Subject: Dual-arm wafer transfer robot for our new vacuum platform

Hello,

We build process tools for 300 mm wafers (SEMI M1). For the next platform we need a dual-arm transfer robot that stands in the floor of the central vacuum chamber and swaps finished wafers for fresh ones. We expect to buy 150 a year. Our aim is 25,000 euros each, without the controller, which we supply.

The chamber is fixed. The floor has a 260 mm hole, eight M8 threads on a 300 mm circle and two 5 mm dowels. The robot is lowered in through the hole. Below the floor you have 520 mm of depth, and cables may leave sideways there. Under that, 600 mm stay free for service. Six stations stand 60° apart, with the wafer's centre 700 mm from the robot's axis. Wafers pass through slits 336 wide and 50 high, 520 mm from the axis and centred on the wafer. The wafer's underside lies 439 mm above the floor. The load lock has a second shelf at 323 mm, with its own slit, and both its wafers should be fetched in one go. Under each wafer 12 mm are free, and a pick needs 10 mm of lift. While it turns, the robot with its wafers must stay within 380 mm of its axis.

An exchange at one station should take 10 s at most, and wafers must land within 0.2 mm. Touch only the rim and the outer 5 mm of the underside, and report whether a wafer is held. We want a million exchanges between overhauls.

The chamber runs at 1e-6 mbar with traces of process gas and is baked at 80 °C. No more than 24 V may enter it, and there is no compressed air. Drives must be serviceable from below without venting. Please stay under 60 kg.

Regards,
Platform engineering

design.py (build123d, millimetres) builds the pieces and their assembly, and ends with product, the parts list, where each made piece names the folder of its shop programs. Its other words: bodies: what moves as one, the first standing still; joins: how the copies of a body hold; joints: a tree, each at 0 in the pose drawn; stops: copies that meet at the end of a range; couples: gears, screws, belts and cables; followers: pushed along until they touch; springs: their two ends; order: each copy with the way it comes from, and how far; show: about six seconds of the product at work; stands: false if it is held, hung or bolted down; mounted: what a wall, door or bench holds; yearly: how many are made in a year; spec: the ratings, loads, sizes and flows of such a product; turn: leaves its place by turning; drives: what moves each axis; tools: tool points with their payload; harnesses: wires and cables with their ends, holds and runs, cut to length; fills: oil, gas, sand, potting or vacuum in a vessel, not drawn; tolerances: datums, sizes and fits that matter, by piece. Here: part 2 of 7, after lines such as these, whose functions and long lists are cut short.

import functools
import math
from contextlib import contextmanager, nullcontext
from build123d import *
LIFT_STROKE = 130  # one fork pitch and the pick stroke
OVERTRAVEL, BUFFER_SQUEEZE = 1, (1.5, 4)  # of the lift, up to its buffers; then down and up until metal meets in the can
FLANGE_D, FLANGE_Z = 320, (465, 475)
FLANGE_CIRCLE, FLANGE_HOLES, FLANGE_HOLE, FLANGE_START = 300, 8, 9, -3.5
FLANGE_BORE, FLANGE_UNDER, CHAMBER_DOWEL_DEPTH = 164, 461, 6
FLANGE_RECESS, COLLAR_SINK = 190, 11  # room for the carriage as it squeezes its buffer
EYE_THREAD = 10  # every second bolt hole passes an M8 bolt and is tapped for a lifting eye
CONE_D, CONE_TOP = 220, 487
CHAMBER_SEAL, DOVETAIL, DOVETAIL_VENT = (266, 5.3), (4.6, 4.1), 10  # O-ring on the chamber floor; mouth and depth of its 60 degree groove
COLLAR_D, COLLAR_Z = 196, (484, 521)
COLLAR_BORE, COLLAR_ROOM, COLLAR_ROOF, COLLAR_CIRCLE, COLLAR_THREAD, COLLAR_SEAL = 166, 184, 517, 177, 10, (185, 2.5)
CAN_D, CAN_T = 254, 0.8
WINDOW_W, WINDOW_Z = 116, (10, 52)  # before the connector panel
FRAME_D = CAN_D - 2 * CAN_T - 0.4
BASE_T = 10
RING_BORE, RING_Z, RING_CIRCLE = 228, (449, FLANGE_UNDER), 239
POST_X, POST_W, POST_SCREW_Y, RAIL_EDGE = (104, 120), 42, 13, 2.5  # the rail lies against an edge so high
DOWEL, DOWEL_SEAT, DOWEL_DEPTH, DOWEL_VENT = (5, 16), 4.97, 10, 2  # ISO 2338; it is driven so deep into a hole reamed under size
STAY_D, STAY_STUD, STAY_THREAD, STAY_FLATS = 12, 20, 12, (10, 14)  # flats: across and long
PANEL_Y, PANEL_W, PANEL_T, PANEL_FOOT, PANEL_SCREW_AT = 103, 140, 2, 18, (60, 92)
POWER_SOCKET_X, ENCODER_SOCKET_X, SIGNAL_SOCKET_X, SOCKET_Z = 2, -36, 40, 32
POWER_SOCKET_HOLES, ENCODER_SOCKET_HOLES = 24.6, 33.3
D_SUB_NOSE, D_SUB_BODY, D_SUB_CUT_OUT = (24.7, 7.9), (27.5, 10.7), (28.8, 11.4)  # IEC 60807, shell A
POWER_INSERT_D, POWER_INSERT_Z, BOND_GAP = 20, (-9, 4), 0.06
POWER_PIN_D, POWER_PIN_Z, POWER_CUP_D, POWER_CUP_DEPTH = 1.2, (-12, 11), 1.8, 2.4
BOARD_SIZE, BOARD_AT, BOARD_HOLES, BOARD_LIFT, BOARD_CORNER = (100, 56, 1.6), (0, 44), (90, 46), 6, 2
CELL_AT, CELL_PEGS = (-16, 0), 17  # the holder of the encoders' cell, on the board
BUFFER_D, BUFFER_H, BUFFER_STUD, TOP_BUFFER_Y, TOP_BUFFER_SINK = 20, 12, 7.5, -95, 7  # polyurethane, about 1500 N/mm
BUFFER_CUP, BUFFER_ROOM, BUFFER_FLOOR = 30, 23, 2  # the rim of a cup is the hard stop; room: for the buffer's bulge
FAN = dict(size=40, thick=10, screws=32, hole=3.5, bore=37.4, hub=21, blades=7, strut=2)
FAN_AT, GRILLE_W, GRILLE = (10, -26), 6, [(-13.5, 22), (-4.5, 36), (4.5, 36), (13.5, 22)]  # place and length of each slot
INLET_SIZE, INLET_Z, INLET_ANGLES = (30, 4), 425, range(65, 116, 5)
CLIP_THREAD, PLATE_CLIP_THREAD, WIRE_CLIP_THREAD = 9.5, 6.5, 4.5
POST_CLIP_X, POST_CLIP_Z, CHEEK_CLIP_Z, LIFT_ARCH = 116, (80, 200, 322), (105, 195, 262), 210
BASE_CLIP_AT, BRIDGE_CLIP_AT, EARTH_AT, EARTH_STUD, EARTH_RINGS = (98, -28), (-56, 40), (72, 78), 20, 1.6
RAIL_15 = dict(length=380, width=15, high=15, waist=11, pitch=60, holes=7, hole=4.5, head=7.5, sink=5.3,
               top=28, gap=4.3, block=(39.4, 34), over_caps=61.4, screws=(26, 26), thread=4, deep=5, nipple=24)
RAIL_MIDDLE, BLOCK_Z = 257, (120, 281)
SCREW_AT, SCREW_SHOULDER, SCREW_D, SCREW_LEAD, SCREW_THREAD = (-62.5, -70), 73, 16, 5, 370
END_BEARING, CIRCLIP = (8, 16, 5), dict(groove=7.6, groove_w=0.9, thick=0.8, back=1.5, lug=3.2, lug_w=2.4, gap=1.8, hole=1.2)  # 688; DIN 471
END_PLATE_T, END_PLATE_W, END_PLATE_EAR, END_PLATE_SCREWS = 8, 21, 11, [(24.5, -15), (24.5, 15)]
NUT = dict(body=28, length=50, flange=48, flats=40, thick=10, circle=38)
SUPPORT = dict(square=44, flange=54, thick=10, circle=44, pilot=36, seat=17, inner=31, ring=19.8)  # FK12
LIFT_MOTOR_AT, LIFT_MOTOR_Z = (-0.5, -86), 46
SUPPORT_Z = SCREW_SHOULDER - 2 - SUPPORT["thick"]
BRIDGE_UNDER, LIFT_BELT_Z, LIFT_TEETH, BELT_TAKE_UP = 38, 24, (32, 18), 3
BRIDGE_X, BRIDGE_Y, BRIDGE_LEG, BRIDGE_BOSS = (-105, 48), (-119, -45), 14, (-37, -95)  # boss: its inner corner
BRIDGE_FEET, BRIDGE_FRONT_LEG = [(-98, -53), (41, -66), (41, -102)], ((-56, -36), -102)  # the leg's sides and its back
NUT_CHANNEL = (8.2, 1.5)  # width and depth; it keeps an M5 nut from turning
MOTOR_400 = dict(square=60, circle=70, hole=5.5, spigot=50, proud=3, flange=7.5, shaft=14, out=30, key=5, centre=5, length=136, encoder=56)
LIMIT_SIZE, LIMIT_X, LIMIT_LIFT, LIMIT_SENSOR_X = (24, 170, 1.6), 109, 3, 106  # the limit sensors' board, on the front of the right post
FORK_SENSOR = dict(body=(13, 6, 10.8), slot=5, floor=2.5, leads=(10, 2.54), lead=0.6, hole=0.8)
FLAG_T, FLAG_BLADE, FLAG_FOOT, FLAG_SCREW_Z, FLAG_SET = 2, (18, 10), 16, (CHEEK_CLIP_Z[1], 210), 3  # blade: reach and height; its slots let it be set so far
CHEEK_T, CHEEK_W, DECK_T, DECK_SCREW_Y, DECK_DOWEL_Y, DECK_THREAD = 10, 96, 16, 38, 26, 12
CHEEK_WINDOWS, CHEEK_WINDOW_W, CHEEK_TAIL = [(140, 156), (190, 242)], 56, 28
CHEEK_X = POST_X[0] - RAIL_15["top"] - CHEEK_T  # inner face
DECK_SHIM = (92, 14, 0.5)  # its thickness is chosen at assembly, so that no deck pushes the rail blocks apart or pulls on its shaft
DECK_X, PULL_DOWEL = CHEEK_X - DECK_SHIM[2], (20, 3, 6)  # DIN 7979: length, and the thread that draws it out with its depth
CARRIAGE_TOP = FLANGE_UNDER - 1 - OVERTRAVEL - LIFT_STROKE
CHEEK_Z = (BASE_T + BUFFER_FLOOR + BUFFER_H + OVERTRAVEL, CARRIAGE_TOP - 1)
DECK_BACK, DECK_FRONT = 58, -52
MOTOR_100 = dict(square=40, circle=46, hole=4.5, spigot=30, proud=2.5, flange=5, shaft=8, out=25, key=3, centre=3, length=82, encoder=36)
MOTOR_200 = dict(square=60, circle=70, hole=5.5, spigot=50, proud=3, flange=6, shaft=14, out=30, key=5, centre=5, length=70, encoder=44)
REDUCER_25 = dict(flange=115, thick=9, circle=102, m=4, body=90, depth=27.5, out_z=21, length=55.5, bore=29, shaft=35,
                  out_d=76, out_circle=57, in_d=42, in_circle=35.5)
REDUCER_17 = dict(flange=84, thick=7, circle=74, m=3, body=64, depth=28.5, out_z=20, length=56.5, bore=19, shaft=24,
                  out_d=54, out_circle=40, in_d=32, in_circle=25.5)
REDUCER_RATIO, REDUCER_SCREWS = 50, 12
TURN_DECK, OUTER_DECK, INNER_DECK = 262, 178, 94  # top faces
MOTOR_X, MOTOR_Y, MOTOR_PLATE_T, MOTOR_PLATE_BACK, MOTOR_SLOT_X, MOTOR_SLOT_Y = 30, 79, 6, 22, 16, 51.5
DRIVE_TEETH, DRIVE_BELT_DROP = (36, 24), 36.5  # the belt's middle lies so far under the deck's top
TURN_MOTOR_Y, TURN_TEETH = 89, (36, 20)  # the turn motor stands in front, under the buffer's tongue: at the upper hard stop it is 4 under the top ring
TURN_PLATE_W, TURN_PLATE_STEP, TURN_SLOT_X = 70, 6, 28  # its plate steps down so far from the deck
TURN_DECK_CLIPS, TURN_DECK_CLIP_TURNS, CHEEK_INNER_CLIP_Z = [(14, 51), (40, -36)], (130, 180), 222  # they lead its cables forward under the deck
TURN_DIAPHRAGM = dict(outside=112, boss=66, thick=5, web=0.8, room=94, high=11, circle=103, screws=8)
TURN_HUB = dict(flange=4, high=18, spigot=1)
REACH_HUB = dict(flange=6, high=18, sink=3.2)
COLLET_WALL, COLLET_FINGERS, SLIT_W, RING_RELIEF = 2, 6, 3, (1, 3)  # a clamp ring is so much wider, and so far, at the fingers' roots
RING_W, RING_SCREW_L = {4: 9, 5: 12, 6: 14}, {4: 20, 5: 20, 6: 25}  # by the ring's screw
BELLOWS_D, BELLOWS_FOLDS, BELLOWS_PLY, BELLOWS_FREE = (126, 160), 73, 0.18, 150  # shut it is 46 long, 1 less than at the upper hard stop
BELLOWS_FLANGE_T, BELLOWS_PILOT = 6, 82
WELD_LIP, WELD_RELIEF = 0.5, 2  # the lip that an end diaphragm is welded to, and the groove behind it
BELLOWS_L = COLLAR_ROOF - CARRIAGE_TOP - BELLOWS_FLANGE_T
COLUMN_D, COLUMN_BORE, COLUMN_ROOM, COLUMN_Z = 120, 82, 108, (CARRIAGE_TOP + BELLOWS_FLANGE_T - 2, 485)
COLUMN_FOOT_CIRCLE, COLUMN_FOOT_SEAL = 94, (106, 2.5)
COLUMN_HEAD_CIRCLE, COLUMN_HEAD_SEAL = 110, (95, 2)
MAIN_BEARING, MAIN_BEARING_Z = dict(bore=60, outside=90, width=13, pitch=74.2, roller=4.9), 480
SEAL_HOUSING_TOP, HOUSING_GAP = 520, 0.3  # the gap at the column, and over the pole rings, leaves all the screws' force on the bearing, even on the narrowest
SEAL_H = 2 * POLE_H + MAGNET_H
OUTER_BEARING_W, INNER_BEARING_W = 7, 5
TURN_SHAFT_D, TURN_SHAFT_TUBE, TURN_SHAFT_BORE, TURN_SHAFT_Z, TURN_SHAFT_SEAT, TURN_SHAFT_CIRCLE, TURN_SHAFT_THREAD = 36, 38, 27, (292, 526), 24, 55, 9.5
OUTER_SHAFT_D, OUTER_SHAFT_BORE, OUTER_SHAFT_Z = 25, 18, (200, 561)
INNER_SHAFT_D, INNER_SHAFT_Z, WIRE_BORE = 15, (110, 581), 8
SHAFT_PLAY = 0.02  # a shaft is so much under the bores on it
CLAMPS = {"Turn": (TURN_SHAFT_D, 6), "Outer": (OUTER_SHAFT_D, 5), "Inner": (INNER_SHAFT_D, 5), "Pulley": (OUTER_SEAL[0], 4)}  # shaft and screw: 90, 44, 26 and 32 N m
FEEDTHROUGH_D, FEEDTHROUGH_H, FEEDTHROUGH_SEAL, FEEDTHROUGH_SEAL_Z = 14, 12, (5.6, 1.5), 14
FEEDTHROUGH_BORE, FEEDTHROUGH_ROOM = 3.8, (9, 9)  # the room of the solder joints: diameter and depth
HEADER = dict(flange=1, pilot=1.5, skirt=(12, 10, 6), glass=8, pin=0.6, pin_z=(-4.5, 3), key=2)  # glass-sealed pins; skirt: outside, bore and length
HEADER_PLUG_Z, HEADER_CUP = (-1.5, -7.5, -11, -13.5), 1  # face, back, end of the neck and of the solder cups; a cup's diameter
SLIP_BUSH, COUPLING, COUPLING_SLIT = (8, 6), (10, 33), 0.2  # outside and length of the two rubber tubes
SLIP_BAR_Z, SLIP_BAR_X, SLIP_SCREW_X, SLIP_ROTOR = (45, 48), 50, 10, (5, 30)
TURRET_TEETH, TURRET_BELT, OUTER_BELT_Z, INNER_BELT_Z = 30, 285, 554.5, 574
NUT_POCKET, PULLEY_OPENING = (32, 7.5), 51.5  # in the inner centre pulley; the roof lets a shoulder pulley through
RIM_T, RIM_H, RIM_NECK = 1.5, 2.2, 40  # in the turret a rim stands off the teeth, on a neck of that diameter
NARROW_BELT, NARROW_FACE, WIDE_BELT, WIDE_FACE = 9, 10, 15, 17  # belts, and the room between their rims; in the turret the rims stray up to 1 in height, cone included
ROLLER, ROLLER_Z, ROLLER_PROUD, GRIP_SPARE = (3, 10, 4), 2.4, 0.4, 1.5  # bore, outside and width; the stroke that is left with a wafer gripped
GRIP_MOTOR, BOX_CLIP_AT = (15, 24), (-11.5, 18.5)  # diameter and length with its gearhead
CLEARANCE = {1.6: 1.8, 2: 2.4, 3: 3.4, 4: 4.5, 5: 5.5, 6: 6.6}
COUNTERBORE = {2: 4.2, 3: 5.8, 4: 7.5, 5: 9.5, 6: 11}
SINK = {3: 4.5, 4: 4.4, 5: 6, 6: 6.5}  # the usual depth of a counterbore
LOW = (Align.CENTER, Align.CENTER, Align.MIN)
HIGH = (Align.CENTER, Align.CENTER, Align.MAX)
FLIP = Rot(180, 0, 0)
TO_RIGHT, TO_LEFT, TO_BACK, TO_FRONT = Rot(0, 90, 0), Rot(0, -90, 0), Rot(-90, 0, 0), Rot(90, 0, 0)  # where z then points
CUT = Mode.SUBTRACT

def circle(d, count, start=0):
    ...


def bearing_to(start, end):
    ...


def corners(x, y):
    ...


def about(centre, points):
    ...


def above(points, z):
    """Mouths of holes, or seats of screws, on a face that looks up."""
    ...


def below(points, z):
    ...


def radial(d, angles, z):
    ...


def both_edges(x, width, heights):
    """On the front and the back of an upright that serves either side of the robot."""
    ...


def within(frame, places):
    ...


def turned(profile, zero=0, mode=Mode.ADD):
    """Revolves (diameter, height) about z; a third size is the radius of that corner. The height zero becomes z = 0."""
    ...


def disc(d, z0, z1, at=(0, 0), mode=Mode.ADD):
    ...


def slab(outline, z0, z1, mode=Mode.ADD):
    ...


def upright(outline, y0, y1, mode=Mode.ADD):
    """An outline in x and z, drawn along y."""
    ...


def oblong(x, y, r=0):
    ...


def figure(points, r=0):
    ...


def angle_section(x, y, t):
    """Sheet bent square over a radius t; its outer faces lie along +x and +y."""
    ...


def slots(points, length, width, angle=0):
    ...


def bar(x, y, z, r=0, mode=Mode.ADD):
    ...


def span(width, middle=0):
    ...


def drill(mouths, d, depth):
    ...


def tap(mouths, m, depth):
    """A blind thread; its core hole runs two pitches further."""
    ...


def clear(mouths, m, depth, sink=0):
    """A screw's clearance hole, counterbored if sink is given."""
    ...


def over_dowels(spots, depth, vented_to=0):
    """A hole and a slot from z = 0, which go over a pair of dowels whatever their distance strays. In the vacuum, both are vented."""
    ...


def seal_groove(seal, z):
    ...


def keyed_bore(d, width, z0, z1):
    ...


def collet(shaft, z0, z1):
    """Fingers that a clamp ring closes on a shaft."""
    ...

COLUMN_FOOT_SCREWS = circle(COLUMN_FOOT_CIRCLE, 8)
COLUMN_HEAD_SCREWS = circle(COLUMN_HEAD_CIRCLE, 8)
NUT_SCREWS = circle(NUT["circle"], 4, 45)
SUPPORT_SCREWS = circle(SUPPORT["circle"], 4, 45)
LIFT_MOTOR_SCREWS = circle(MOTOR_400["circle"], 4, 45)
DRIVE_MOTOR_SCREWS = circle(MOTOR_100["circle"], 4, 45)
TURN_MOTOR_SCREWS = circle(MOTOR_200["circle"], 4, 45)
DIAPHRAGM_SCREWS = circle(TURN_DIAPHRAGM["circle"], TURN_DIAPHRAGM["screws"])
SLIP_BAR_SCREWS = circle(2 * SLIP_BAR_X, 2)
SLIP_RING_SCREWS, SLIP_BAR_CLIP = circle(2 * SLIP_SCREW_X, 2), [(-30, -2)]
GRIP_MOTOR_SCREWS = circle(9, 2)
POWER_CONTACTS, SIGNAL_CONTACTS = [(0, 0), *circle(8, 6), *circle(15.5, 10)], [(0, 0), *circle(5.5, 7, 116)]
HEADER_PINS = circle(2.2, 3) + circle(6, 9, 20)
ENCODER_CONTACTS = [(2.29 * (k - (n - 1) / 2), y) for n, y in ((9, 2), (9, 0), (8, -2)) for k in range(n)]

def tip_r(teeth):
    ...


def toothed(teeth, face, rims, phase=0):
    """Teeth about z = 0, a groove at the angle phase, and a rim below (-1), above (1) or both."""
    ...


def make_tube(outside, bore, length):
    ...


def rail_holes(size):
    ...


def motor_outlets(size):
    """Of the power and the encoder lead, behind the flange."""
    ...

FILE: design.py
def make_motor_case(size):
    square, length, cover = size["square"], size["length"], size["encoder"]
    holes = circle(size["circle"], 4, 45)
    with BuildPart() as case:
        Box(square, square, length - 0.3 * cover, align=HIGH)
        chamfer(case.edges().filter_by(Axis.Z), 0.06 * square)
        bar(span(cover), span(cover), (-length, 0.3 * cover - length))  # encoder cover
        drill(above(holes, -size["flange"]), 2 * size["hole"], length)  # room for the screws
        disc(size["spigot"], 0, size["proud"])
        drill(above(holes, 0), size["hole"], size["flange"])
        with Locations(*((0, square / 2, z) for z in motor_outlets(size))):
            Box(0.3 * square, 0.3 * square, 0.2 * cover)
        disc(size["shaft"] + 0.2, -0.8 * length, size["proud"], mode=CUT)
    return case.part


def make_motor_shaft(size):
    with BuildPart() as shaft:
        disc(size["shaft"], -0.75 * size["length"], size["out"])
        chamfer(shaft.edges().group_by(Axis.Z)[-1], 0.04 * size["shaft"])
        bar(span(size["key"]), (0, size["shaft"] / 2 + 0.4 * size["key"]), (0.28 * size["out"], 0.88 * size["out"]))
        drill([Pos(0, 0, size["out"])], size["centre"], 4 * size["centre"])
    return shaft.part


def make_stock_pulley(teeth, face, bore, key):
    with BuildPart() as pulley:
        toothed(teeth, face + 0.6, (-1, 1))
        keyed_bore(bore, key, -face, face)
        drill(radial(2 * tip_r(teeth), [180], 0), 3, tip_r(teeth))
    return pulley.part


def input_end(size):
    return size["out_z"] + 1 - size["length"]


def make_reducer_housing(size):
    with BuildPart() as case:
        disc(size["body"], -size["depth"], size["out_z"] - 1)
        chamfer(case.edges().filter_by(GeomType.CIRCLE), 0.8)
        disc(size["flange"], 0, size["thick"])
        drill(below(circle(size["circle"], REDUCER_SCREWS), 0), size["m"] + 0.5, size["thick"])
        disc(size["out_d"] + 0.9, 2, size["out_z"], mode=CUT)
        Hole(size["shaft"] / 2 + 0.45)
    return case.part


def make_reducer_output(size):
    with BuildPart() as output:
        disc(size["out_d"], 2.3, size["out_z"])
        chamfer(output.edges().filter_by(GeomType.CIRCLE), 0.5)
        drill(above(circle(size["out_circle"], REDUCER_SCREWS), size["out_z"]), size["m"], 1.5 * size["m"])
        disc(size["shaft"] + 5, size["out_z"] - 1, size["out_z"], mode=CUT)
        Hole(size["shaft"] / 2 + 0.45)
    return output.part


def make_reducer_input(size):
    with BuildPart() as shaft:
        disc(size["shaft"], input_end(size), size["out_z"] + 1)
        disc(size["in_d"], input_end(size), -size["depth"] - 0.4)
        drill(below(circle(size["in_circle"], 6), input_end(size)), 3, 4.5)
        Hole(size["bore"] / 2)
    return shaft.part


def make_slip_ring_stator():
    with BuildPart() as stator:
        turned([(0, -2), (27, -2), (27, 0), (12.5, 0), (12.5, 26), (5.1, 26), (5.1, 4), (0, 4)])
        clear(above(SLIP_RING_SCREWS, 0), 3, 2)
    return stator.part


def make_slip_ring_coupling():
    with BuildPart() as tube:
        add(make_tube(COUPLING[0], SLIP_BUSH[0] + BOND_GAP, COUPLING[1]))
        bar(span(COUPLING_SLIT), (-COUPLING[0], 0), (0, COUPLING[1]), mode=CUT)
    return tube.part


def make_header_shell():
    """Its flange is welded on at z = 0. The slot in its skirt takes the plug's key, which turns the slip ring."""
    (outside, bore, length), under, pilot = HEADER["skirt"], -HEADER["flange"], FEEDTHROUGH_ROOM[0] - 0.04
    with BuildPart() as shell:
        turned([(HEADER["glass"], HEADER["pilot"]), (pilot, HEADER["pilot"]), (pilot, 0), (FEEDTHROUGH_D, 0), (FEEDTHROUGH_D, under), (outside, under),
                (outside, under - length), (bore, under - length), (bore, under), (HEADER["glass"], under)])
        bar((0, outside), span(HEADER["key"]), (under - length, under - 1), mode=CUT)
    return shell.part


def make_header_glass():
    with BuildPart() as glass:
        disc(HEADER["glass"] - BOND_GAP, -HEADER["flange"], HEADER["pilot"])
        with Locations(*HEADER_PINS):
            Hole((HEADER["pin"] + BOND_GAP) / 2)
    return glass.part


def make_header_pins():
    with BuildPart() as pins:
        for at in HEADER_PINS:
            disc(HEADER["pin"], *HEADER["pin_z"], at)
    return pins.part


def make_header_plug():
    """Its solder cups stand free behind it, on the pattern of the pins."""
    (face, back, end, tips), d = HEADER_PLUG_Z, HEADER["skirt"][1] - 0.06
    with BuildPart() as plug:
        turned([(0, face), (d - 0.8, face), (d, face - 0.4), (d, back), (SLIP_BUSH[0], back), (SLIP_BUSH[0], end), (0, end)])
        for at in HEADER_PINS:
            disc(HEADER_CUP, tips, end, at)
        bar((0, HEADER["skirt"][0] / 2), span(HEADER["key"] - 0.06), (back, face - 1))
        drill(above(HEADER_PINS, face), HEADER["pin"] - 0.02, face - HEADER["pin_z"][0] + 0.5)
    return plug.part


def make_power_socket():
    """Square-flanged round receptacle, shell size 16, 17 contacts; its flange seats on z = 0."""
    with BuildPart() as socket:
        bar(span(32), span(32), (0, 3), 3)
        turned([(0, POWER_INSERT_Z[0]), (22, POWER_INSERT_Z[0]), (22, 3), (25.4, 3), (25.4, 14), (21, 14), (21, POWER_INSERT_Z[1]), (0, POWER_INSERT_Z[1])])
        Hole(POWER_INSERT_D / 2)
        clear(above(corners(POWER_SOCKET_HOLES, POWER_SOCKET_HOLES), 3), 3, 3)
    return socket.part


def make_power_socket_insert():
    """It keeps the live contacts off each other and off the earthed shell."""
    (back, front), d = POWER_INSERT_Z, POWER_INSERT_D - BOND_GAP
    with BuildPart() as insert:
        turned([(0, back), (d, back), (d, front), (0, front)])
        drill(above(POWER_CONTACTS, front), POWER_PIN_D + BOND_GAP, front - back)
    return insert.part


def make_power_socket_contact():
    """A pin with a solder cup behind the insert."""
    (mouth, tip), back = POWER_PIN_Z, POWER_INSERT_Z[0]
    with BuildPart() as contact:
        turned([(0, mouth), (POWER_CUP_D, mouth), (POWER_CUP_D, back), (POWER_PIN_D, back), (POWER_PIN_D, tip), (0, tip)])
        drill(below([(0, 0)], mouth), POWER_PIN_D, POWER_CUP_DEPTH)
    return contact.part


def d_shell(size, r=2.5):
    """So long and high over its rounded corners; the flanks lean by 10 degrees."""
    (length, high), lean = size, math.radians(10)
    top = length / 2 - r + r / math.tan(math.pi / 4 - lean / 2)
    bottom = top - high * math.tan(lean)
    return figure([(-bottom, -high / 2), (bottom, -high / 2), (top, high / 2), (-top, high / 2)], r)


def make_encoder_socket():
    """High-density D-sub, shell A, 26 contacts."""
    with BuildPart() as socket:
        bar(span(39.2), span(12.5), (0, 1), 1)
        slab(d_shell(D_SUB_BODY), -8, 0)
        slab(d_shell(D_SUB_NOSE), 1, 7)
        drill(above(ENCODER_CONTACTS, 7), 1, 4)
        drill(above(circle(ENCODER_SOCKET_HOLES, 2), 1), 3.1, 1)
    return socket.part


def make_signal_socket():
    """M12 A-coded, 8 contacts, on an M16 x 1.5 thread."""
    with BuildPart() as shell:
        turned([(12, -15), (16, -15), (16, 0), (20, 0), (20, 3.6), (19.2, 4), (12, 4)])
    return shell.part


def make_signal_socket_insert():
    with BuildPart() as insert:
        turned([(0, -15), (11.94, -15), (11.94, -5), (8.4, -5), (8.4, 3.5), (0, 3.5)])
        bar(span(0.9), span(0.7, 4.2), (-5, 4), mode=CUT)
        drill(below(SIGNAL_CONTACTS, -15), 1.26, 19)
    return insert.part


def make_signal_socket_contacts():
    with BuildPart() as contacts:
        with Locations(*above(SIGNAL_CONTACTS, -19)):
            Cylinder(0.6, 22.2, align=LOW)
        drill(above(SIGNAL_CONTACTS, 3.2), 0.84, 9)
        drill(below(SIGNAL_CONTACTS, -19), 0.84, 3.2)
    return contacts.part


def make_signal_socket_nut():
    with BuildPart() as nut:
        with BuildSketch(Plane.XY.offset(-PANEL_T - 3)):
            RegularPolygon(9.5, 6, major_radius=False)
            Circle(8.04, mode=CUT)
        extrude(amount=3)
    return nut.part


def make_grip_motor_case():
    d, length = GRIP_MOTOR
    with BuildPart() as motor:
        disc(d, -length, 0)
        chamfer(motor.edges().filter_by(GeomType.CIRCLE), 0.3)
        disc(4, 0, 0.8)
        disc(3.06, -4.6, 0.8, mode=CUT)
        drill(above(GRIP_MOTOR_SCREWS, 0), 1.6, 2)
    return motor.part


def make_grip_motor_shaft():
    with BuildPart() as shaft:
        disc(3, -4.5, 10)
        bar(span(3), (1, 2), (1, 10), mode=CUT)
    return shaft.part


def make_fan_frame():
    """The air leaves past the struts, at z = 0."""
    with BuildPart() as frame:
        bar(span(FAN["size"]), span(FAN["size"]), (0, FAN["thick"]), 3.4)
        Hole(FAN["bore"] / 2)
        disc(FAN["hub"], 0, FAN["strut"])
        with PolarLocations(FAN["size"] / 4, 3, 90):
            Box(FAN["bore"] / 2, 3.8, FAN["strut"], align=LOW)
        drill(below(corners(FAN["screws"], FAN["screws"]), 0), FAN["hole"], FAN["thick"])
    return frame.part


def make_fan_rotor():
    low, high, tip = FAN["strut"] + 0.3, FAN["thick"] - 0.5, FAN["bore"] / 2 - 0.6
    with BuildPart() as rotor:
        disc(FAN["hub"], low, high)
        fillet(rotor.edges().group_by(Axis.Z)[-1], 0.8)
        with Locations((0, 0, (low + high) / 2)), PolarLocations(0.75 * tip, FAN["blades"]):
            Box(0.55 * tip, 9, 0.8, rotation=(40, 0, 0))
        disc(2 * tip, low, high, mode=Mode.INTERSECT)
    return rotor.part


def make_fork_sensor():
    """Its beam runs along x."""
    _, wide, high = FORK_SENSOR["body"]
    with BuildPart() as sensor:
        Box(*FORK_SENSOR["body"], align=LOW)
        bar(span(FORK_SENSOR["slot"]), span(wide), (FORK_SENSOR["floor"], high), mode=CUT)
        with Locations(*corners(*FORK_SENSOR["leads"])):
            Cylinder(FORK_SENSOR["lead"] / 2, LIMIT_SIZE[2] + 1.2, align=HIGH)
    return sensor.part


def make_nose_roller(inner):
    """The inner ring stands proud of the tyre on both sides."""
    bore, outside, width = ROLLER
    return make_tube(bore + 1.6, bore, width + 2 * ROLLER_PROUD) if inner else make_tube(outside, bore + 1.7, width)


# ======== Flange, can and frame

RING_SCREWS = circle(RING_CIRCLE, 8, 22.5)
DOVETAIL_VENT_AT = circle(sum(CHAMBER_SEAL), 1, 112.5)[0]
COLLAR_SCREWS = circle(COLLAR_CIRCLE, 8, 22.5)
COLLAR_RELIEF_Z = span(WELD_RELIEF, COLLAR_ROOF - COLLAR_Z[0] + WELD_LIP + WELD_RELIEF / 2)
BELLOWS_RELIEF_Z = span(WELD_RELIEF, BELLOWS_FLANGE_T - WELD_LIP - WELD_RELIEF / 2)
POST_SCREWS = corners(sum(POST_X), 2 * POST_SCREW_Y)
POST_DOWELS, RING_DOWELS = circle(sum(POST_X), 2), circle(RING_CIRCLE, 2, 90)
POST_T, POST_H, POST_THREAD, CAN_THREAD = POST_X[1] - POST_X[0], RING_Z[0] - BASE_T, 14, 8.2
POST_DOWEL_DEPTH = 7.5  # the upper hole ends above the rail's last screw
POST_ENDS = above([(POST_T / 2, 0)], POST_H) + below([(POST_T / 2, 0)], 0)
POST_END_SCREWS = [end * Pos(0, y, 0) for end in POST_ENDS for y in span(2 * POST_SCREW_Y)]
POST_CLIP_HOLES = both_edges(POST_CLIP_X - POST_X[0], POST_W, [z - BASE_T for z in POST_CLIP_Z])
CAN_ANGLES = range(0, 360, 60)  # all at the foot, below the chamber's floor; the top ring only guides the can
FOOT_BUFFERS = circle(2 * CHEEK_X + CHEEK_T, 2)
PANEL_SCREWS = [(x, PANEL_SCREW_AT[1]) for x in span(2 * PANEL_SCREW_AT[0])]
SOCKETS = [Pos(x, PANEL_Y, SOCKET_Z) * TO_BACK for x in (POWER_SOCKET_X, ENCODER_SOCKET_X, SIGNAL_SOCKET_X)]
POWER_SOCKET_SCREWS = within(SOCKETS[0], above(corners(POWER_SOCKET_HOLES, POWER_SOCKET_HOLES), 0))
ENCODER_SOCKET_SCREWS = within(SOCKETS[1], above(circle(ENCODER_SOCKET_HOLES, 2), 0))
BOARD_SCREWS = about(BOARD_AT, corners(*BOARD_HOLES))
LIFT_HEADING = bearing_to(SCREW_AT, LIFT_MOTOR_AT)
FLANGE_BOLTS = circle(FLANGE_CIRCLE, FLANGE_HOLES, FLANGE_START)
CHAMBER_DOWELS = circle(FLANGE_CIRCLE, 2, FLANGE_START + 180 / FLANGE_HOLES)
STAY_AT = RING_SCREWS[5]  # its stud takes the place of that screw
END_PLATE = Pos(*SCREW_AT) * Rot(0, 0, bearing_to((0, 0), SCREW_AT))
FAN_SCREWS = about(FAN_AT, corners(FAN["screws"], FAN["screws"]))
BRIDGE_CLIP = Pos(BRIDGE_X[1], BRIDGE_CLIP_AT[0], BRIDGE_CLIP_AT[1] - BASE_T) * TO_RIGHT
LIMIT_Z = sum(POST_CLIP_Z[1:]) / 2
LIMIT_SCREWS = [(POST_CLIP_X - LIMIT_X, z - LIMIT_Z) for z in POST_CLIP_Z[1:]]
LIMIT_SENSORS = [(LIMIT_SENSOR_X - LIMIT_X, y) for y in span(LIFT_STROKE + OVERTRAVEL + FLAG_BLADE[1])]
FLAG_Z = LIMIT_Z - LIFT_STROKE / 2


def dovetail_section():
    (mouth, deep), middle, blunt = DOVETAIL, sum(CHAMBER_SEAL), 0.4
    floor = mouth + 2 * (deep - blunt) * math.tan(math.radians(30))
    flank = [(mouth, 0), (floor, deep - blunt), (floor, deep)]
    return [(middle + w, z) for w, z in flank] + [(middle - w, z) for w, z in flank[::-1]]


def make_flange():
    """z = 0 lies on the chamber floor."""
    (z0, top), deep, roof = FLANGE_Z, DOVETAIL[1], CARRIAGE_TOP + LIFT_STROKE + OVERTRAVEL + BUFFER_SQUEEZE[1]
    with BuildPart() as flange:
        turned([(FLANGE_BORE, FLANGE_UNDER), (CAN_D, FLANGE_UNDER), (CAN_D, z0), (FLANGE_D - 1, z0), (FLANGE_D, z0 + 0.5), (FLANGE_D, top - 2),
                (FLANGE_D - 4, top), (CONE_D, top), (COLLAR_D + 4, CONE_TOP), (COLLAR_D, CONE_TOP), (COLLAR_D, COLLAR_Z[0]), (FLANGE_BORE, COLLAR_Z[0])], z0)
        disc(FLANGE_RECESS, FLANGE_UNDER - z0, roof - z0, mode=CUT)
        turned(dovetail_section(), mode=CUT)
        disc(DOVETAIL_VENT, 0, deep, DOVETAIL_VENT_AT, CUT)  # the groove vents here, and a pick lifts the O-ring out
        seal_groove(COLLAR_SEAL, COLLAR_Z[0] - z0)
        drill(below(FLANGE_BOLTS[::2], 0), FLANGE_HOLE, top - z0)
        drill(below(FLANGE_BOLTS[1::2], 0), EYE_THREAD, top - z0)
        over_dowels(CHAMBER_DOWELS, CHAMBER_DOWEL_DEPTH, top - z0)
        clear(below(COLLAR_SCREWS, FLANGE_UNDER - z0), 5, COLLAR_Z[0] - FLANGE_UNDER, COLLAR_SINK)
        tap(below(RING_SCREWS, FLANGE_UNDER - z0), 5, 9.2)
        drill(below(RING_DOWELS, FLANGE_UNDER - z0), DOWEL_SEAT, DOWEL_DEPTH)
        drill(below([(0, TOP_BUFFER_Y)], FLANGE_UNDER - z0), BUFFER_ROOM, TOP_BUFFER_SINK)
        tap(below([(0, TOP_BUFFER_Y)], FLANGE_UNDER + TOP_BUFFER_SINK - z0), 4, 8)
    return flange.part


def make_collar():
    """The upper end flange of the bellows."""
    z0, top = COLLAR_Z
    d = COLLAR_D - 0.1
    with BuildPart() as collar:
        turned([(COLLAR_BORE, z0), (d - 1, z0), (d, z0 + 0.5), (d, top - 1), (d - 2, top), (BELLOWS_D[0], top), (BELLOWS_D[0], COLLAR_ROOF),
                (COLLAR_ROOM, COLLAR_ROOF), (COLLAR_ROOM, COLLAR_ROOF - 4), (COLLAR_BORE, z0 + 9)], z0)
        disc(BELLOWS_D[0] + 2 * WELD_RELIEF, *COLLAR_RELIEF_Z, mode=CUT)
        tap(below(COLLAR_SCREWS, 0), 5, COLLAR_THREAD)
    return collar.part


def make_bellows():
    """Edge-welded, vacuum inside; drawn with the lift down."""
    return make_tube(BELLOWS_D[1], BELLOWS_D[0], BELLOWS_L)


def make_bellows_flange():
    seat, root, (low, high) = COLUMN_Z[0] - CARRIAGE_TOP, BELLOWS_D[1] - 2 * WELD_RELIEF, BELLOWS_RELIEF_Z
    with BuildPart() as flange:
        turned([(BELLOWS_PILOT - 6, -3), (BELLOWS_PILOT - 0.1, -3), (BELLOWS_PILOT - 0.1, 0), (BELLOWS_D[1], 0), (BELLOWS_D[1], BELLOWS_FLANGE_T),
                (COLUMN_D, BELLOWS_FLANGE_T), (COLUMN_D, seat), (BELLOWS_PILOT - 6, seat)])
        turned([(root, low), (BELLOWS_D[1], low), (BELLOWS_D[1], high), (root, high)], mode=CUT)
        seal_groove(COLUMN_FOOT_SEAL, seat)
        clear(below(COLUMN_FOOT_SCREWS, 0), 5, seat)
    return flange.part


def make_can():
    high = FLANGE_UNDER - 0.5
    with BuildPart() as can:
        add(make_tube(CAN_D, CAN_D - 2 * CAN_T, high))
        bar(span(WINDOW_W), (0, CAN_D), WINDOW_Z, mode=CUT)
        with BuildSketch(*radial(CAN_D, INLET_ANGLES, INLET_Z)):
            SlotOverall(*INLET_SIZE)
        extrude(amount=-2 * CAN_T, mode=CUT)
        clear(radial(CAN_D, CAN_ANGLES, BASE_T / 2), 4, 2 * CAN_T)
    return can.part


def make_top_ring():
    thick = RING_Z[1] - RING_Z[0]
    with BuildPart() as ring:
        turned([(0, 0), (FRAME_D - 2, 0), (FRAME_D, 1), (FRAME_D, thick), (0, thick)])
        with BuildSketch() as opening:
            Circle(RING_BORE / 2)
            Rectangle(2 * POST_X[0], FRAME_D, mode=Mode.INTERSECT)
            fillet(opening.vertices(), 20)
        extrude(amount=thick, mode=CUT)
        clear(below(RING_SCREWS, 0), 5, thick)
        clear(above(POST_SCREWS, thick), 6, thick, SINK[6])
        drill(below(POST_DOWELS, 0), DOWEL[0], thick)
        drill(within(END_PLATE, below(END_PLATE_SCREWS, 0)), 4, thick)
        over_dowels(RING_DOWELS, thick)
    return ring.part


def make_post():
    """The rail lies on x = 0, against the edge."""
    with BuildPart() as post:
        bar((0, POST_T), span(POST_W), (0, POST_H))
        bar((-RAIL_EDGE, 0), (RAIL_15["width"] / 2, POST_W / 2), span(RAIL_15["length"], RAIL_MIDDLE - BASE_T))
        tap(POST_END_SCREWS, 6, POST_THREAD)
        drill(POST_ENDS, DOWEL_SEAT, POST_DOWEL_DEPTH)
        drill([Pos(0, 0, RAIL_MIDDLE - BASE_T + z) * TO_LEFT for z, _ in rail_holes(RAIL_15)], 4, POST_T)
        tap(POST_CLIP_HOLES, 4, CLIP_THREAD)
    return post.part


def make_stay():
    """A strut beside the ball screw: it takes the air's pull on the bellows from the lift bridge straight back to the flange."""
    (flats, flats_l), top = STAY_FLATS, RING_Z[0] - LIFT_MOTOR_Z
    with BuildPart() as stay:
        turned([(0, 0), (STAY_D - 1, 0), (STAY_D, 0.5), (STAY_D, top - 0.5), (STAY_D - 1, top), (5, top), (5, top + STAY_STUD - 0.6), (3.8, top + STAY_STUD), (0, top + STAY_STUD)])
        for side in (-1, 1):
            bar(span(STAY_D), span(2, side * (flats / 2 + 1)), span(flats_l, 2 * flats_l), mode=CUT)  # spanner flats
        tap(below([(0, 0)], 0), 5, STAY_THREAD)
    return stay.part


def make_screw_end_plate():
    """Hangs under the top ring, +x outward. The bearing of the screw's free end slides in it as the screw warms."""
    x, y = END_PLATE_SCREWS[1]
    with BuildPart() as plate:
        with BuildSketch() as outline:
            Circle(END_PLATE_W / 2)
            add(oblong((0, x), span(END_PLATE_W)))
            add(slots([(x, 0)], 2 * y, END_PLATE_EAR, 90))
            fillet([v for v in outline.vertices() if v.X > 1 and abs(v.Y) < y - 1], 4)
        extrude(amount=-END_PLATE_T)
        Hole(END_BEARING[1] / 2)
        clear(above(END_PLATE_SCREWS, 0), 4, END_PLATE_T)
    return plate.part


def make_base_plate():
    with BuildPart() as base:
        turned([(0, 0), (FRAME_D - 2, 0), (FRAME_D, 1), (FRAME_D, BASE_T), (0, BASE_T)])
        clear(below(POST_SCREWS, 0), 6, BASE_T, SINK[6])
        clear(below(BRIDGE_FEET + [STAY_AT], 0), 5, BASE_T, SINK[5])
        drill(below(POST_DOWELS, 0), DOWEL[0], BASE_T)
        drill(below(FOOT_BUFFERS + PANEL_SCREWS + [BASE_CLIP_AT, EARTH_AT], 0), 4, BASE_T)
        drill(below(BOARD_SCREWS + FAN_SCREWS, 0), 3, BASE_T)
        tap(radial(FRAME_D, CAN_ANGLES, BASE_T / 2), 4, CAN_THREAD)
        for x, length in GRILLE:
            slab(slots(about(FAN_AT, [(x, 0)]), length - GRILLE_W, GRILLE_W, 90), 0, BASE_T, CUT)
    return base.part


def make_buffer_cup():
    top = BUFFER_FLOOR + BUFFER_H - BUFFER_SQUEEZE[0]
    with BuildPart() as cup:
        turned([(CLEARANCE[4], 0), (BUFFER_CUP, 0), (BUFFER_CUP, top), (BUFFER_ROOM, top), (BUFFER_ROOM, BUFFER_FLOOR), (CLEARANCE[4], BUFFER_FLOOR)])
    return cup.part


def make_connector_panel():
    """Folded to a Z: its foot lies inward on the base plate, and its roof shuts the can's window to fingers. The sockets seat on y = 0."""
    t, roof = PANEL_T, WINDOW_Z[1] - BASE_T
    power, encoder, signal = within(Pos(0, -PANEL_Y, -BASE_T), SOCKETS)
    with BuildPart() as panel:
        with BuildSketch(Plane.YZ):
            add(angle_section(CAN_D, roof / 2, t).moved(Pos(-t, roof + t) * FLIP))
        extrude(amount=WINDOW_W / 2 + t, both=True)
        disc(FRAME_D - 1, 0, roof + t, (0, -PANEL_Y), Mode.INTERSECT)
        with BuildSketch(Plane.YZ):
            add(angle_section(roof - 2 * t, PANEL_FOOT, t).moved(Rot(0, 0, 90)))
        extrude(amount=PANEL_W / 2, both=True)
        drill([power], 22.4, t)
        drill([signal], 16.2, t)
        extrude(d_shell(D_SUB_CUT_OUT).moved(encoder), t, dir=(0, -1, 0), mode=CUT)
        clear(within(Pos(0, -PANEL_Y, -BASE_T), POWER_SOCKET_SCREWS), 3, t)
        drill(within(Pos(0, -PANEL_Y, -BASE_T), ENCODER_SOCKET_SCREWS), 3, t)
        clear(below(about((0, -PANEL_Y), PANEL_SCREWS), 0), 4, t)
    return panel.part


def make_board(size, holes):
    """holes: the places of each diameter."""
    with BuildPart() as board:
        bar(span(size[0]), span(size[1]), (0, size[2]), BOARD_CORNER)
        for d, spots in holes.items():
            drill(below(spots, 0), d, size[2])
    return board.part


def make_interface_board():
    return make_board(BOARD_SIZE, {3.2: corners(*BOARD_HOLES) + about(CELL_AT, circle(CELL_PEGS, 2))})


def make_limit_sensor_board():
    return make_board(LIMIT_SIZE, {4.3: LIMIT_SCREWS, FORK_SENSOR["hole"]: [lead for at in LIMIT_SENSORS for lead in about(at, corners(*FORK_SENSOR["leads"]))]})


def make_limit_flag():
    """Its blade cuts a sensor's beam half way into the overtravel. y = 0 lies on the cheek's edge, z = 0 in the middle of the blade."""
    (reach, high), x, outside = FLAG_BLADE, CHEEK_X + CHEEK_T / 2, LIMIT_SENSOR_X + FLAG_T / 2
    (x0, x1), (low, top) = span(FLAG_FOOT, x), (z - FLAG_Z for z in FLAG_SCREW_Z)
    with BuildPart() as flag:
        slab(angle_section(reach + FLAG_T, outside - x, FLAG_T).moved(Pos(outside, -FLAG_T) * Rot(0, 0, 90)), *span(high))
        upright(oblong((x0, x1), (low - FLAG_FOOT / 2, top + FLAG_FOOT / 2), 2), -FLAG_T, 0)
        upright(slots([(x, low), (x, top)], FLAG_SET, CLEARANCE[4], 90), -FLAG_T, 0, CUT)
    return flag.part


def make_lift_bridge():
    """Carries the screw's fixed bearing and, in slots that tension their belt, the lift motor; z = 0 on the base plate, the origin on the robot's axis."""
    under, motor, support = (z - BASE_T for z in (BRIDGE_UNDER, LIFT_MOTOR_Z, SUPPORT_Z))
    (x0, x1), (y0, y1), screws_at = BRIDGE_X, BRIDGE_Y, about(LIFT_MOTOR_AT, LIFT_MOTOR_SCREWS)
    with BuildPart() as bridge:
        bar(BRIDGE_X, BRIDGE_Y, (under, motor))
        bar((x0, BRIDGE_BOSS[0]), (BRIDGE_BOSS[1], y1), (under, support))
        bar((x0, x0 + BRIDGE_LEG), (SCREW_AT[1] - 10, y1), (0, under))
        bar((x1 - BRIDGE_LEG, x1), BRIDGE_Y, (0, under))
        bar(BRIDGE_FRONT_LEG[0], (y0, BRIDGE_FRONT_LEG[1]), (0, under))
        disc(FRAME_D - 2, 0, support, mode=Mode.INTERSECT)
        disc(SUPPORT["pilot"], under, support, SCREW_AT, CUT)
        slab(slots([LIFT_MOTOR_AT], BELT_TAKE_UP, MOTOR_400["spigot"] + 0.2, LIFT_HEADING), under, motor, CUT)
        slab(slots(screws_at, BELT_TAKE_UP, CLEARANCE[5], LIFT_HEADING), under, motor, CUT)
        slab(slots(screws_at, BELT_TAKE_UP + 4, NUT_CHANNEL[0], LIFT_HEADING), under, under + NUT_CHANNEL[1], CUT)
        tap(above(about(SCREW_AT, SUPPORT_SCREWS), support), 4, 11.5)
        tap(below(BRIDGE_FEET, 0), 5, 14)
        clear(below([STAY_AT], 0), 5, motor)
        tap([BRIDGE_CLIP], 4, PLATE_CLIP_THREAD)
    return bridge.part


# ======== Carriage and rotary drives

MOTOR_PLATE_SCREWS = [(x, MOTOR_SLOT_Y - MOTOR_Y) for x in span(2 * MOTOR_SLOT_X)]
MOTOR_PLATE_CLIPS = [Pos(10, MOTOR_PLATE_BACK, -MOTOR_PLATE_T / 2) * TO_BACK]
TURN_PLATE_SCREWS = [(x, TURN_MOTOR_Y - MOTOR_SLOT_Y) for x in span(2 * TURN_SLOT_X)]
DECK_LEVELS = (CARRIAGE_TOP, TURN_DECK, OUTER_DECK, INNER_DECK)
DECK_SCREWS = [Pos(CHEEK_T, y, z - DECK_T / 2 - CHEEK_Z[0]) * TO_RIGHT for z in DECK_LEVELS for y in span(2 * DECK_SCREW_Y)]
DECK_DOWELS = [Pos(CHEEK_T, DECK_DOWEL_Y, z - DECK_T / 2 - CHEEK_Z[0]) * TO_RIGHT for z in DECK_LEVELS]
DECK_ENDS = radial(2 * DECK_X, (0, 180), -DECK_T / 2)
DECK_END_SCREWS = [end * Pos(0, y, 0) for end in DECK_ENDS for y in span(2 * DECK_SCREW_Y)]
DECK_END_DOWELS = [end * Pos(0, DECK_DOWEL_Y, 0) for end in DECK_ENDS]
CHEEK_CLIP_HOLES = both_edges(CHEEK_T / 2, CHEEK_W, [z - CHEEK_Z[0] for z in CHEEK_CLIP_Z])
FLAG_SCREWS = [Pos(CHEEK_T / 2, -CHEEK_W / 2, z - CHEEK_Z[0]) * TO_FRONT for z in FLAG_SCREW_Z]
CHEEK_INNER_HOLES = [Pos(0, y, CHEEK_INNER_CLIP_Z - CHEEK_Z[0]) * TO_LEFT for y in (DECK_SCREW_Y, -DECK_SCREW_Y)]
CHEEK_EDGE_HOLES = CHEEK_CLIP_HOLES + FLAG_SCREWS[1:]
BLOCK_SCREWS = [Pos(0, y, z + dz - CHEEK_Z[0]) * TO_LEFT for z in BLOCK_Z for y, dz in corners(*RAIL_15["screws"])]

def make_cheek():
    """x = 0 toward the decks; its tail meets the lower buffer."""
    z0, top = CHEEK_Z
    with BuildPart() as cheek:
        with BuildSketch(Plane.YZ) as outline:
            add(oblong(span(CHEEK_W), (INNER_DECK - DECK_T - z0, top - z0)))
            add(oblong(span(CHEEK_TAIL), (0, top - z0)))
            fillet(outline.vertices().filter_by_position(Axis.Y, 1, top), 6)
            for low, high in CHEEK_WINDOWS:
                add(oblong(span(CHEEK_WINDOW_W), (low - z0, high - z0), 7), mode=CUT)
        extrude(amount=CHEEK_T)
        clear(DECK_SCREWS, 6, CHEEK_T)
        clear(BLOCK_SCREWS, 4, CHEEK_T, SINK[4])
        drill(DECK_DOWELS, DOWEL[0], CHEEK_T)
        tap(CHEEK_EDGE_HOLES, 4, CLIP_THREAD)
        drill(CHEEK_INNER_HOLES, 4, CHEEK_T)
    return cheek.part


def make_deck_shim():
    length, high, thick = DECK_SHIM
    with BuildPart() as shim:
        bar(span(high), span(length), (0, thick), 2)
        clear(above([(0, y) for y in (*span(2 * DECK_SCREW_Y), DECK_DOWEL_Y)], thick), 6, thick)
    return shim.part


def deck_plate(front):
    bar(span(2 * DECK_X), (front, DECK_BACK), (-DECK_T, 0))
    tap(DECK_END_SCREWS, 6, DECK_THREAD)
    drill(DECK_END_DOWELS, DOWEL_SEAT, DOWEL_DEPTH)


def reducer_seat(size, plate_screws):
    disc(size["body"], -DECK_T, 0, mode=CUT)
    tap(above(circle(size["circle"], REDUCER_SCREWS), 0), size["m"], 2 * size["m"] + 0.5)
    tap(below(plate_screws, -DECK_T), 4, 8)


def make_carriage_top():
    with BuildPart() as plate:
        deck_plate(-DECK_BACK)
        bar(span(2 * BUFFER_D), (TOP_BUFFER_Y - 11, 0), (-DECK_T, 0), 6)  # meets the upper buffer
        fillet([e for e in plate.edges().filter_by(Axis.Z) if abs(e.center().Y + DECK_BACK) < 0.1 and abs(e.center().X) < BUFFER_D + 1], 8)
        bar(span(2 * BUFFER_D), span(BUFFER_ROOM + 1, TOP_BUFFER_Y), (TOP_BUFFER_SINK + 1 - BUFFER_H, 0), mode=CUT)
        disc(BELLOWS_PILOT, -DECK_T, 0, mode=CUT)
        clear(above(COLUMN_FOOT_SCREWS, 0), 5, DECK_T)
    return plate.part


def make_turn_deck():
    with BuildPart() as deck:
        deck_plate(-DECK_BACK)
        reducer_seat(REDUCER_25, about((0, -TURN_MOTOR_Y), TURN_PLATE_SCREWS))
        tap(below(TURN_DECK_CLIPS, -DECK_T), 4, PLATE_CLIP_THREAD)
    return deck.part


def make_middle_deck():
    """Its lug carries the ball nut."""
    (x0, x1), (y0, y1) = span(NUT["flange"] + 2, SCREW_AT[0]), span(NUT["flats"] + 2, SCREW_AT[1])
    with BuildPart() as deck:
        deck_plate(DECK_FRONT)
        bar((x0, x1), (y0, y1), (-DECK_T, 0), 8)
        bar((SCREW_AT[0], x1), (SCREW_AT[1], y1), (-DECK_T, 0))
        fillet(deck.edges().filter_by(Axis.Z).sort_by_distance((x1, DECK_FRONT, -DECK_T / 2))[0], 6.5)
        disc(6.6, -DECK_T, 0, (-DECK_X - 2.2, y1 + 2.2), CUT)  # relief for the cheek's corner
        reducer_seat(REDUCER_17, about((-MOTOR_X, MOTOR_Y), MOTOR_PLATE_SCREWS))
        disc(NUT["body"], -DECK_T, 0, SCREW_AT, CUT)
        drill(above(about(SCREW_AT, NUT_SCREWS), 0), 5, DECK_T)
    return deck.part


def make_lower_deck():
    with BuildPart() as deck:
        deck_plate(-CHEEK_W / 2)
        reducer_seat(REDUCER_17, about((MOTOR_X, MOTOR_Y), MOTOR_PLATE_SCREWS))
        tap(below(SLIP_BAR_SCREWS, -DECK_T), 3, 8)
    return deck.part


def make_motor_plate():
    """Its slots tension the belt."""
    with BuildPart() as plate:
        bar(span(48), (MOTOR_SLOT_Y - MOTOR_Y - 6, MOTOR_PLATE_BACK), (-MOTOR_PLATE_T, 0), 3)
        disc(MOTOR_100["spigot"], -MOTOR_PLATE_T, 0, mode=CUT)
        drill(above(DRIVE_MOTOR_SCREWS, 0), 4, MOTOR_PLATE_T)
        tap(MOTOR_PLATE_CLIPS, 4, PLATE_CLIP_THREAD)
        slab(slots(MOTOR_PLATE_SCREWS, BELT_TAKE_UP, CLEARANCE[4], 90), -MOTOR_PLATE_T, 0, CUT)
    return plate.part


def make_turn_motor_plate():
    """The origin is on the motor's axis, z = 0 against the deck. Its slots tension the belt."""
    half, under = MOTOR_200["square"] / 2, -TURN_PLATE_STEP - MOTOR_PLATE_T
    with BuildPart() as plate:
        bar(span(TURN_PLATE_W), (-half, TURN_PLATE_SCREWS[0][1] + 8), (under, 0), 6)
        bar(span(TURN_PLATE_W), (-half, half + 1), (-TURN_PLATE_STEP, 0), mode=CUT)
        disc(REDUCER_25["body"] + 2 * BELT_TAKE_UP, under, 0, (0, TURN_MOTOR_Y), CUT)  # clears the reducer
        disc(MOTOR_200["spigot"], under, 0, mode=CUT)
        drill(below(TURN_MOTOR_SCREWS, under), 5, MOTOR_PLATE_T)
        slab(slots(TURN_PLATE_SCREWS, BELT_TAKE_UP, CLEARANCE[4], 90), under, 0, CUT)
        slab(slots(TURN_PLATE_SCREWS, BELT_TAKE_UP, COUNTERBORE[4], 90), under, -MOTOR_PLATE_T, CUT)
    return plate.part


def make_input_pulley(size):
    """Centred on the reducer's input end; z = 0 in the middle of the belt."""
    seat = input_end(size) + DRIVE_BELT_DROP
    with BuildPart() as pulley:
        toothed(DRIVE_TEETH[0], NARROW_FACE, (1,))
        disc(size["in_d"], seat, NARROW_FACE, mode=CUT)
        disc(size["bore"], -NARROW_FACE, seat, mode=CUT)
        clear(above(circle(size["in_circle"], 6), seat), 3, NARROW_FACE)
    return pulley.part


def make_turn_input_pulley():
    return make_input_pulley(REDUCER_25)


def make_reach_input_pulley():
    return make_input_pulley(REDUCER_17)


def hub_collet(hub, shaft, m):
    top = hub["high"]
    collet(shaft, top - RING_W[m], top)
    Hole(shaft / 2)
    turned([(0, top - 0.5), (shaft, top - 0.5), (shaft + 1, top), (0, top)], mode=CUT)


def output_seat(reducer, thick, sink=0):
    """Of a piece whose face z = 0 is screwed to a reducer's output."""
    disc(reducer["shaft"] + 4.96, -0.8, 0)  # centres it on the reducer
    disc(reducer["shaft"] + 2, -0.8, 2, mode=CUT)  # clears the input shaft
    clear(above(circle(reducer["out_circle"], REDUCER_SCREWS), thick), reducer["m"], thick, sink)


def make_turn_diaphragm():
    """Its thin web passes the torque without play, and gives along the axis and in tilt, so the main bearing alone locates the shaft.
    In a bake the frame grows 0.15 more than the shaft: 570 N, and 170 MPa in the web."""
    outside, boss, thick, web, room, top = (TURN_DIAPHRAGM[size] for size in ("outside", "boss", "thick", "web", "room", "high"))
    bore = REDUCER_25["shaft"] + 2
    with BuildPart() as diaphragm:
        turned([(bore, 0), (boss, 0), (boss, thick - web, 1), (outside, thick - web), (outside, top), (room, top), (room, thick, 1), (bore, thick)])
        output_seat(REDUCER_25, thick)
        drill(above(DIAPHRAGM_SCREWS, top), 4, top)
    return diaphragm.part


def make_turn_hub():
    """z = 0 lies on the diaphragm's rim."""
    with BuildPart() as hub:
        disc(TURN_DIAPHRAGM["outside"], 0, TURN_HUB["flange"])
        disc(TURN_DIAPHRAGM["room"] - 2 * SHAFT_PLAY, -TURN_HUB["spigot"], 0)
        hub_collet(TURN_HUB, *CLAMPS["Turn"])
        clear(below(DIAPHRAGM_SCREWS, 0), 4, TURN_HUB["flange"])
    return hub.part


def make_reach_hub(shaft, m):
    with BuildPart() as hub:
        disc(REDUCER_17["out_d"], 0, REACH_HUB["flange"])
        hub_collet(REACH_HUB, shaft, m)
        output_seat(REDUCER_17, REACH_HUB["flange"], REACH_HUB["sink"])
    return hub.part


def make_outer_reach_hub():
    return make_reach_hub(*CLAMPS["Outer"])


def make_inner_reach_hub():
    return make_reach_hub(*CLAMPS["Inner"])


def ring_d(shaft, m):
    return shaft + 2 * COLLET_WALL + 4 * m + 2


def ring_screw(shaft, m):
    """The seat of the screw that draws a clamp ring's slit shut; its counterbore is open to the side."""
    x = shaft / 2 + COLLET_WALL + m / 2 + 1.5
    return Pos(x, -math.ceil(math.sqrt(ring_d(shaft, m) ** 2 / 4 - (x + COUNTERBORE[m] / 2) ** 2)), RING_W[m] / 2) * TO_FRONT


def make_clamp_ring(shaft, m):
    """z = 0 lies at the roots of the fingers."""
    bore, (wider, relief), high, seat = shaft + 2 * COLLET_WALL + SHAFT_PLAY, RING_RELIEF, RING_W[m], ring_screw(shaft, m)
    outside = ring_d(shaft, m)
    with BuildPart() as ring:
        turned([(bore + wider, 0), (outside, 0), (outside, high), (bore, high), (bore, relief), (bore + wider, relief - wider / 2)])
        drill([seat * FLIP], COUNTERBORE[m], outside)
        clear([seat], m, -seat.position.Y)
        drill([seat], m, outside)
        bar((0, outside), span(SLIT_W), (0, high), mode=CUT)
    return ring.part


def make_turn_clamp_ring():
    return make_clamp_ring(*CLAMPS["Turn"])


def make_outer_clamp_ring():
    return make_clamp_ring(*CLAMPS["Outer"])


def make_inner_clamp_ring():
    return make_clamp_ring(*CLAMPS["Inner"])


def make_pulley_clamp_ring():
    return make_clamp_ring(*CLAMPS["Pulley"])


def make_slip_ring_bar():
    thick = SLIP_BAR_Z[1] - SLIP_BAR_Z[0]
    with BuildPart() as piece:
        bar(span(2 * SLIP_BAR_X + 12), span(24), (0, thick), 4)
        slab(slots([(0, -6)], 12, 13, 90), 0, thick, CUT)  # open, for the stator with its leads
        clear(below(SLIP_BAR_SCREWS, 0), 3, thick)
        drill(below(SLIP_RING_SCREWS + SLIP_BAR_CLIP, 0), 3, thick)
    return piece.part


# ======== Spindle

MAIN_BEARING_TOP = MAIN_BEARING_Z + MAIN_BEARING["width"]
OUTER_STACK_Z = TURN_SHAFT_Z[1] - SEAL_H - 2 * OUTER_BEARING_W  # a bearing, the seal, a bearing
INNER_STACK_Z = OUTER_SHAFT_Z[1] - SEAL_H - 2 * INNER_BEARING_W
SEAL_HOUSING_Z, HOUSING_LIP_Z = COLUMN_Z[1] + HOUSING_GAP, MAIN_BEARING_TOP + SEAL_H + HOUSING_GAP
INNER_CONE_Z, INNER_NUT_Z = INNER_BELT_Z - WIDE_FACE / 2 - RIM_T, INNER_BELT_Z + WIDE_FACE / 2 - NUT_POCKET[1]
HEADER_Z = INNER_SHAFT_Z[0] - FEEDTHROUGH_H


def make_lift_column():
    z0, top = COLUMN_Z
    d, seat = COLUMN_D - 0.1, MAIN_BEARING["outside"]
    with BuildPart() as column:
        turned([(COLUMN_BORE, z0), (d - 1, z0), (d, z0 + 0.5), (d, top), (seat, top), (seat, MAIN_BEARING_Z), (COLUMN_BORE, MAIN_BEARING_Z),
                (COLUMN_BORE, MAIN_BEARING_Z - 3), (COLUMN_ROOM, MAIN_BEARING_Z - 29), (COLUMN_ROOM, z0 + 33), (COLUMN_BORE, z0 + 9)], z0)
        seal_groove(COLUMN_HEAD_SEAL, SEAL_HOUSING_Z - z0)
        tap(below(COLUMN_FOOT_SCREWS, 0), 5, 11)
        tap(above(COLUMN_HEAD_SCREWS, top - z0), 4, 11)
    return column.part
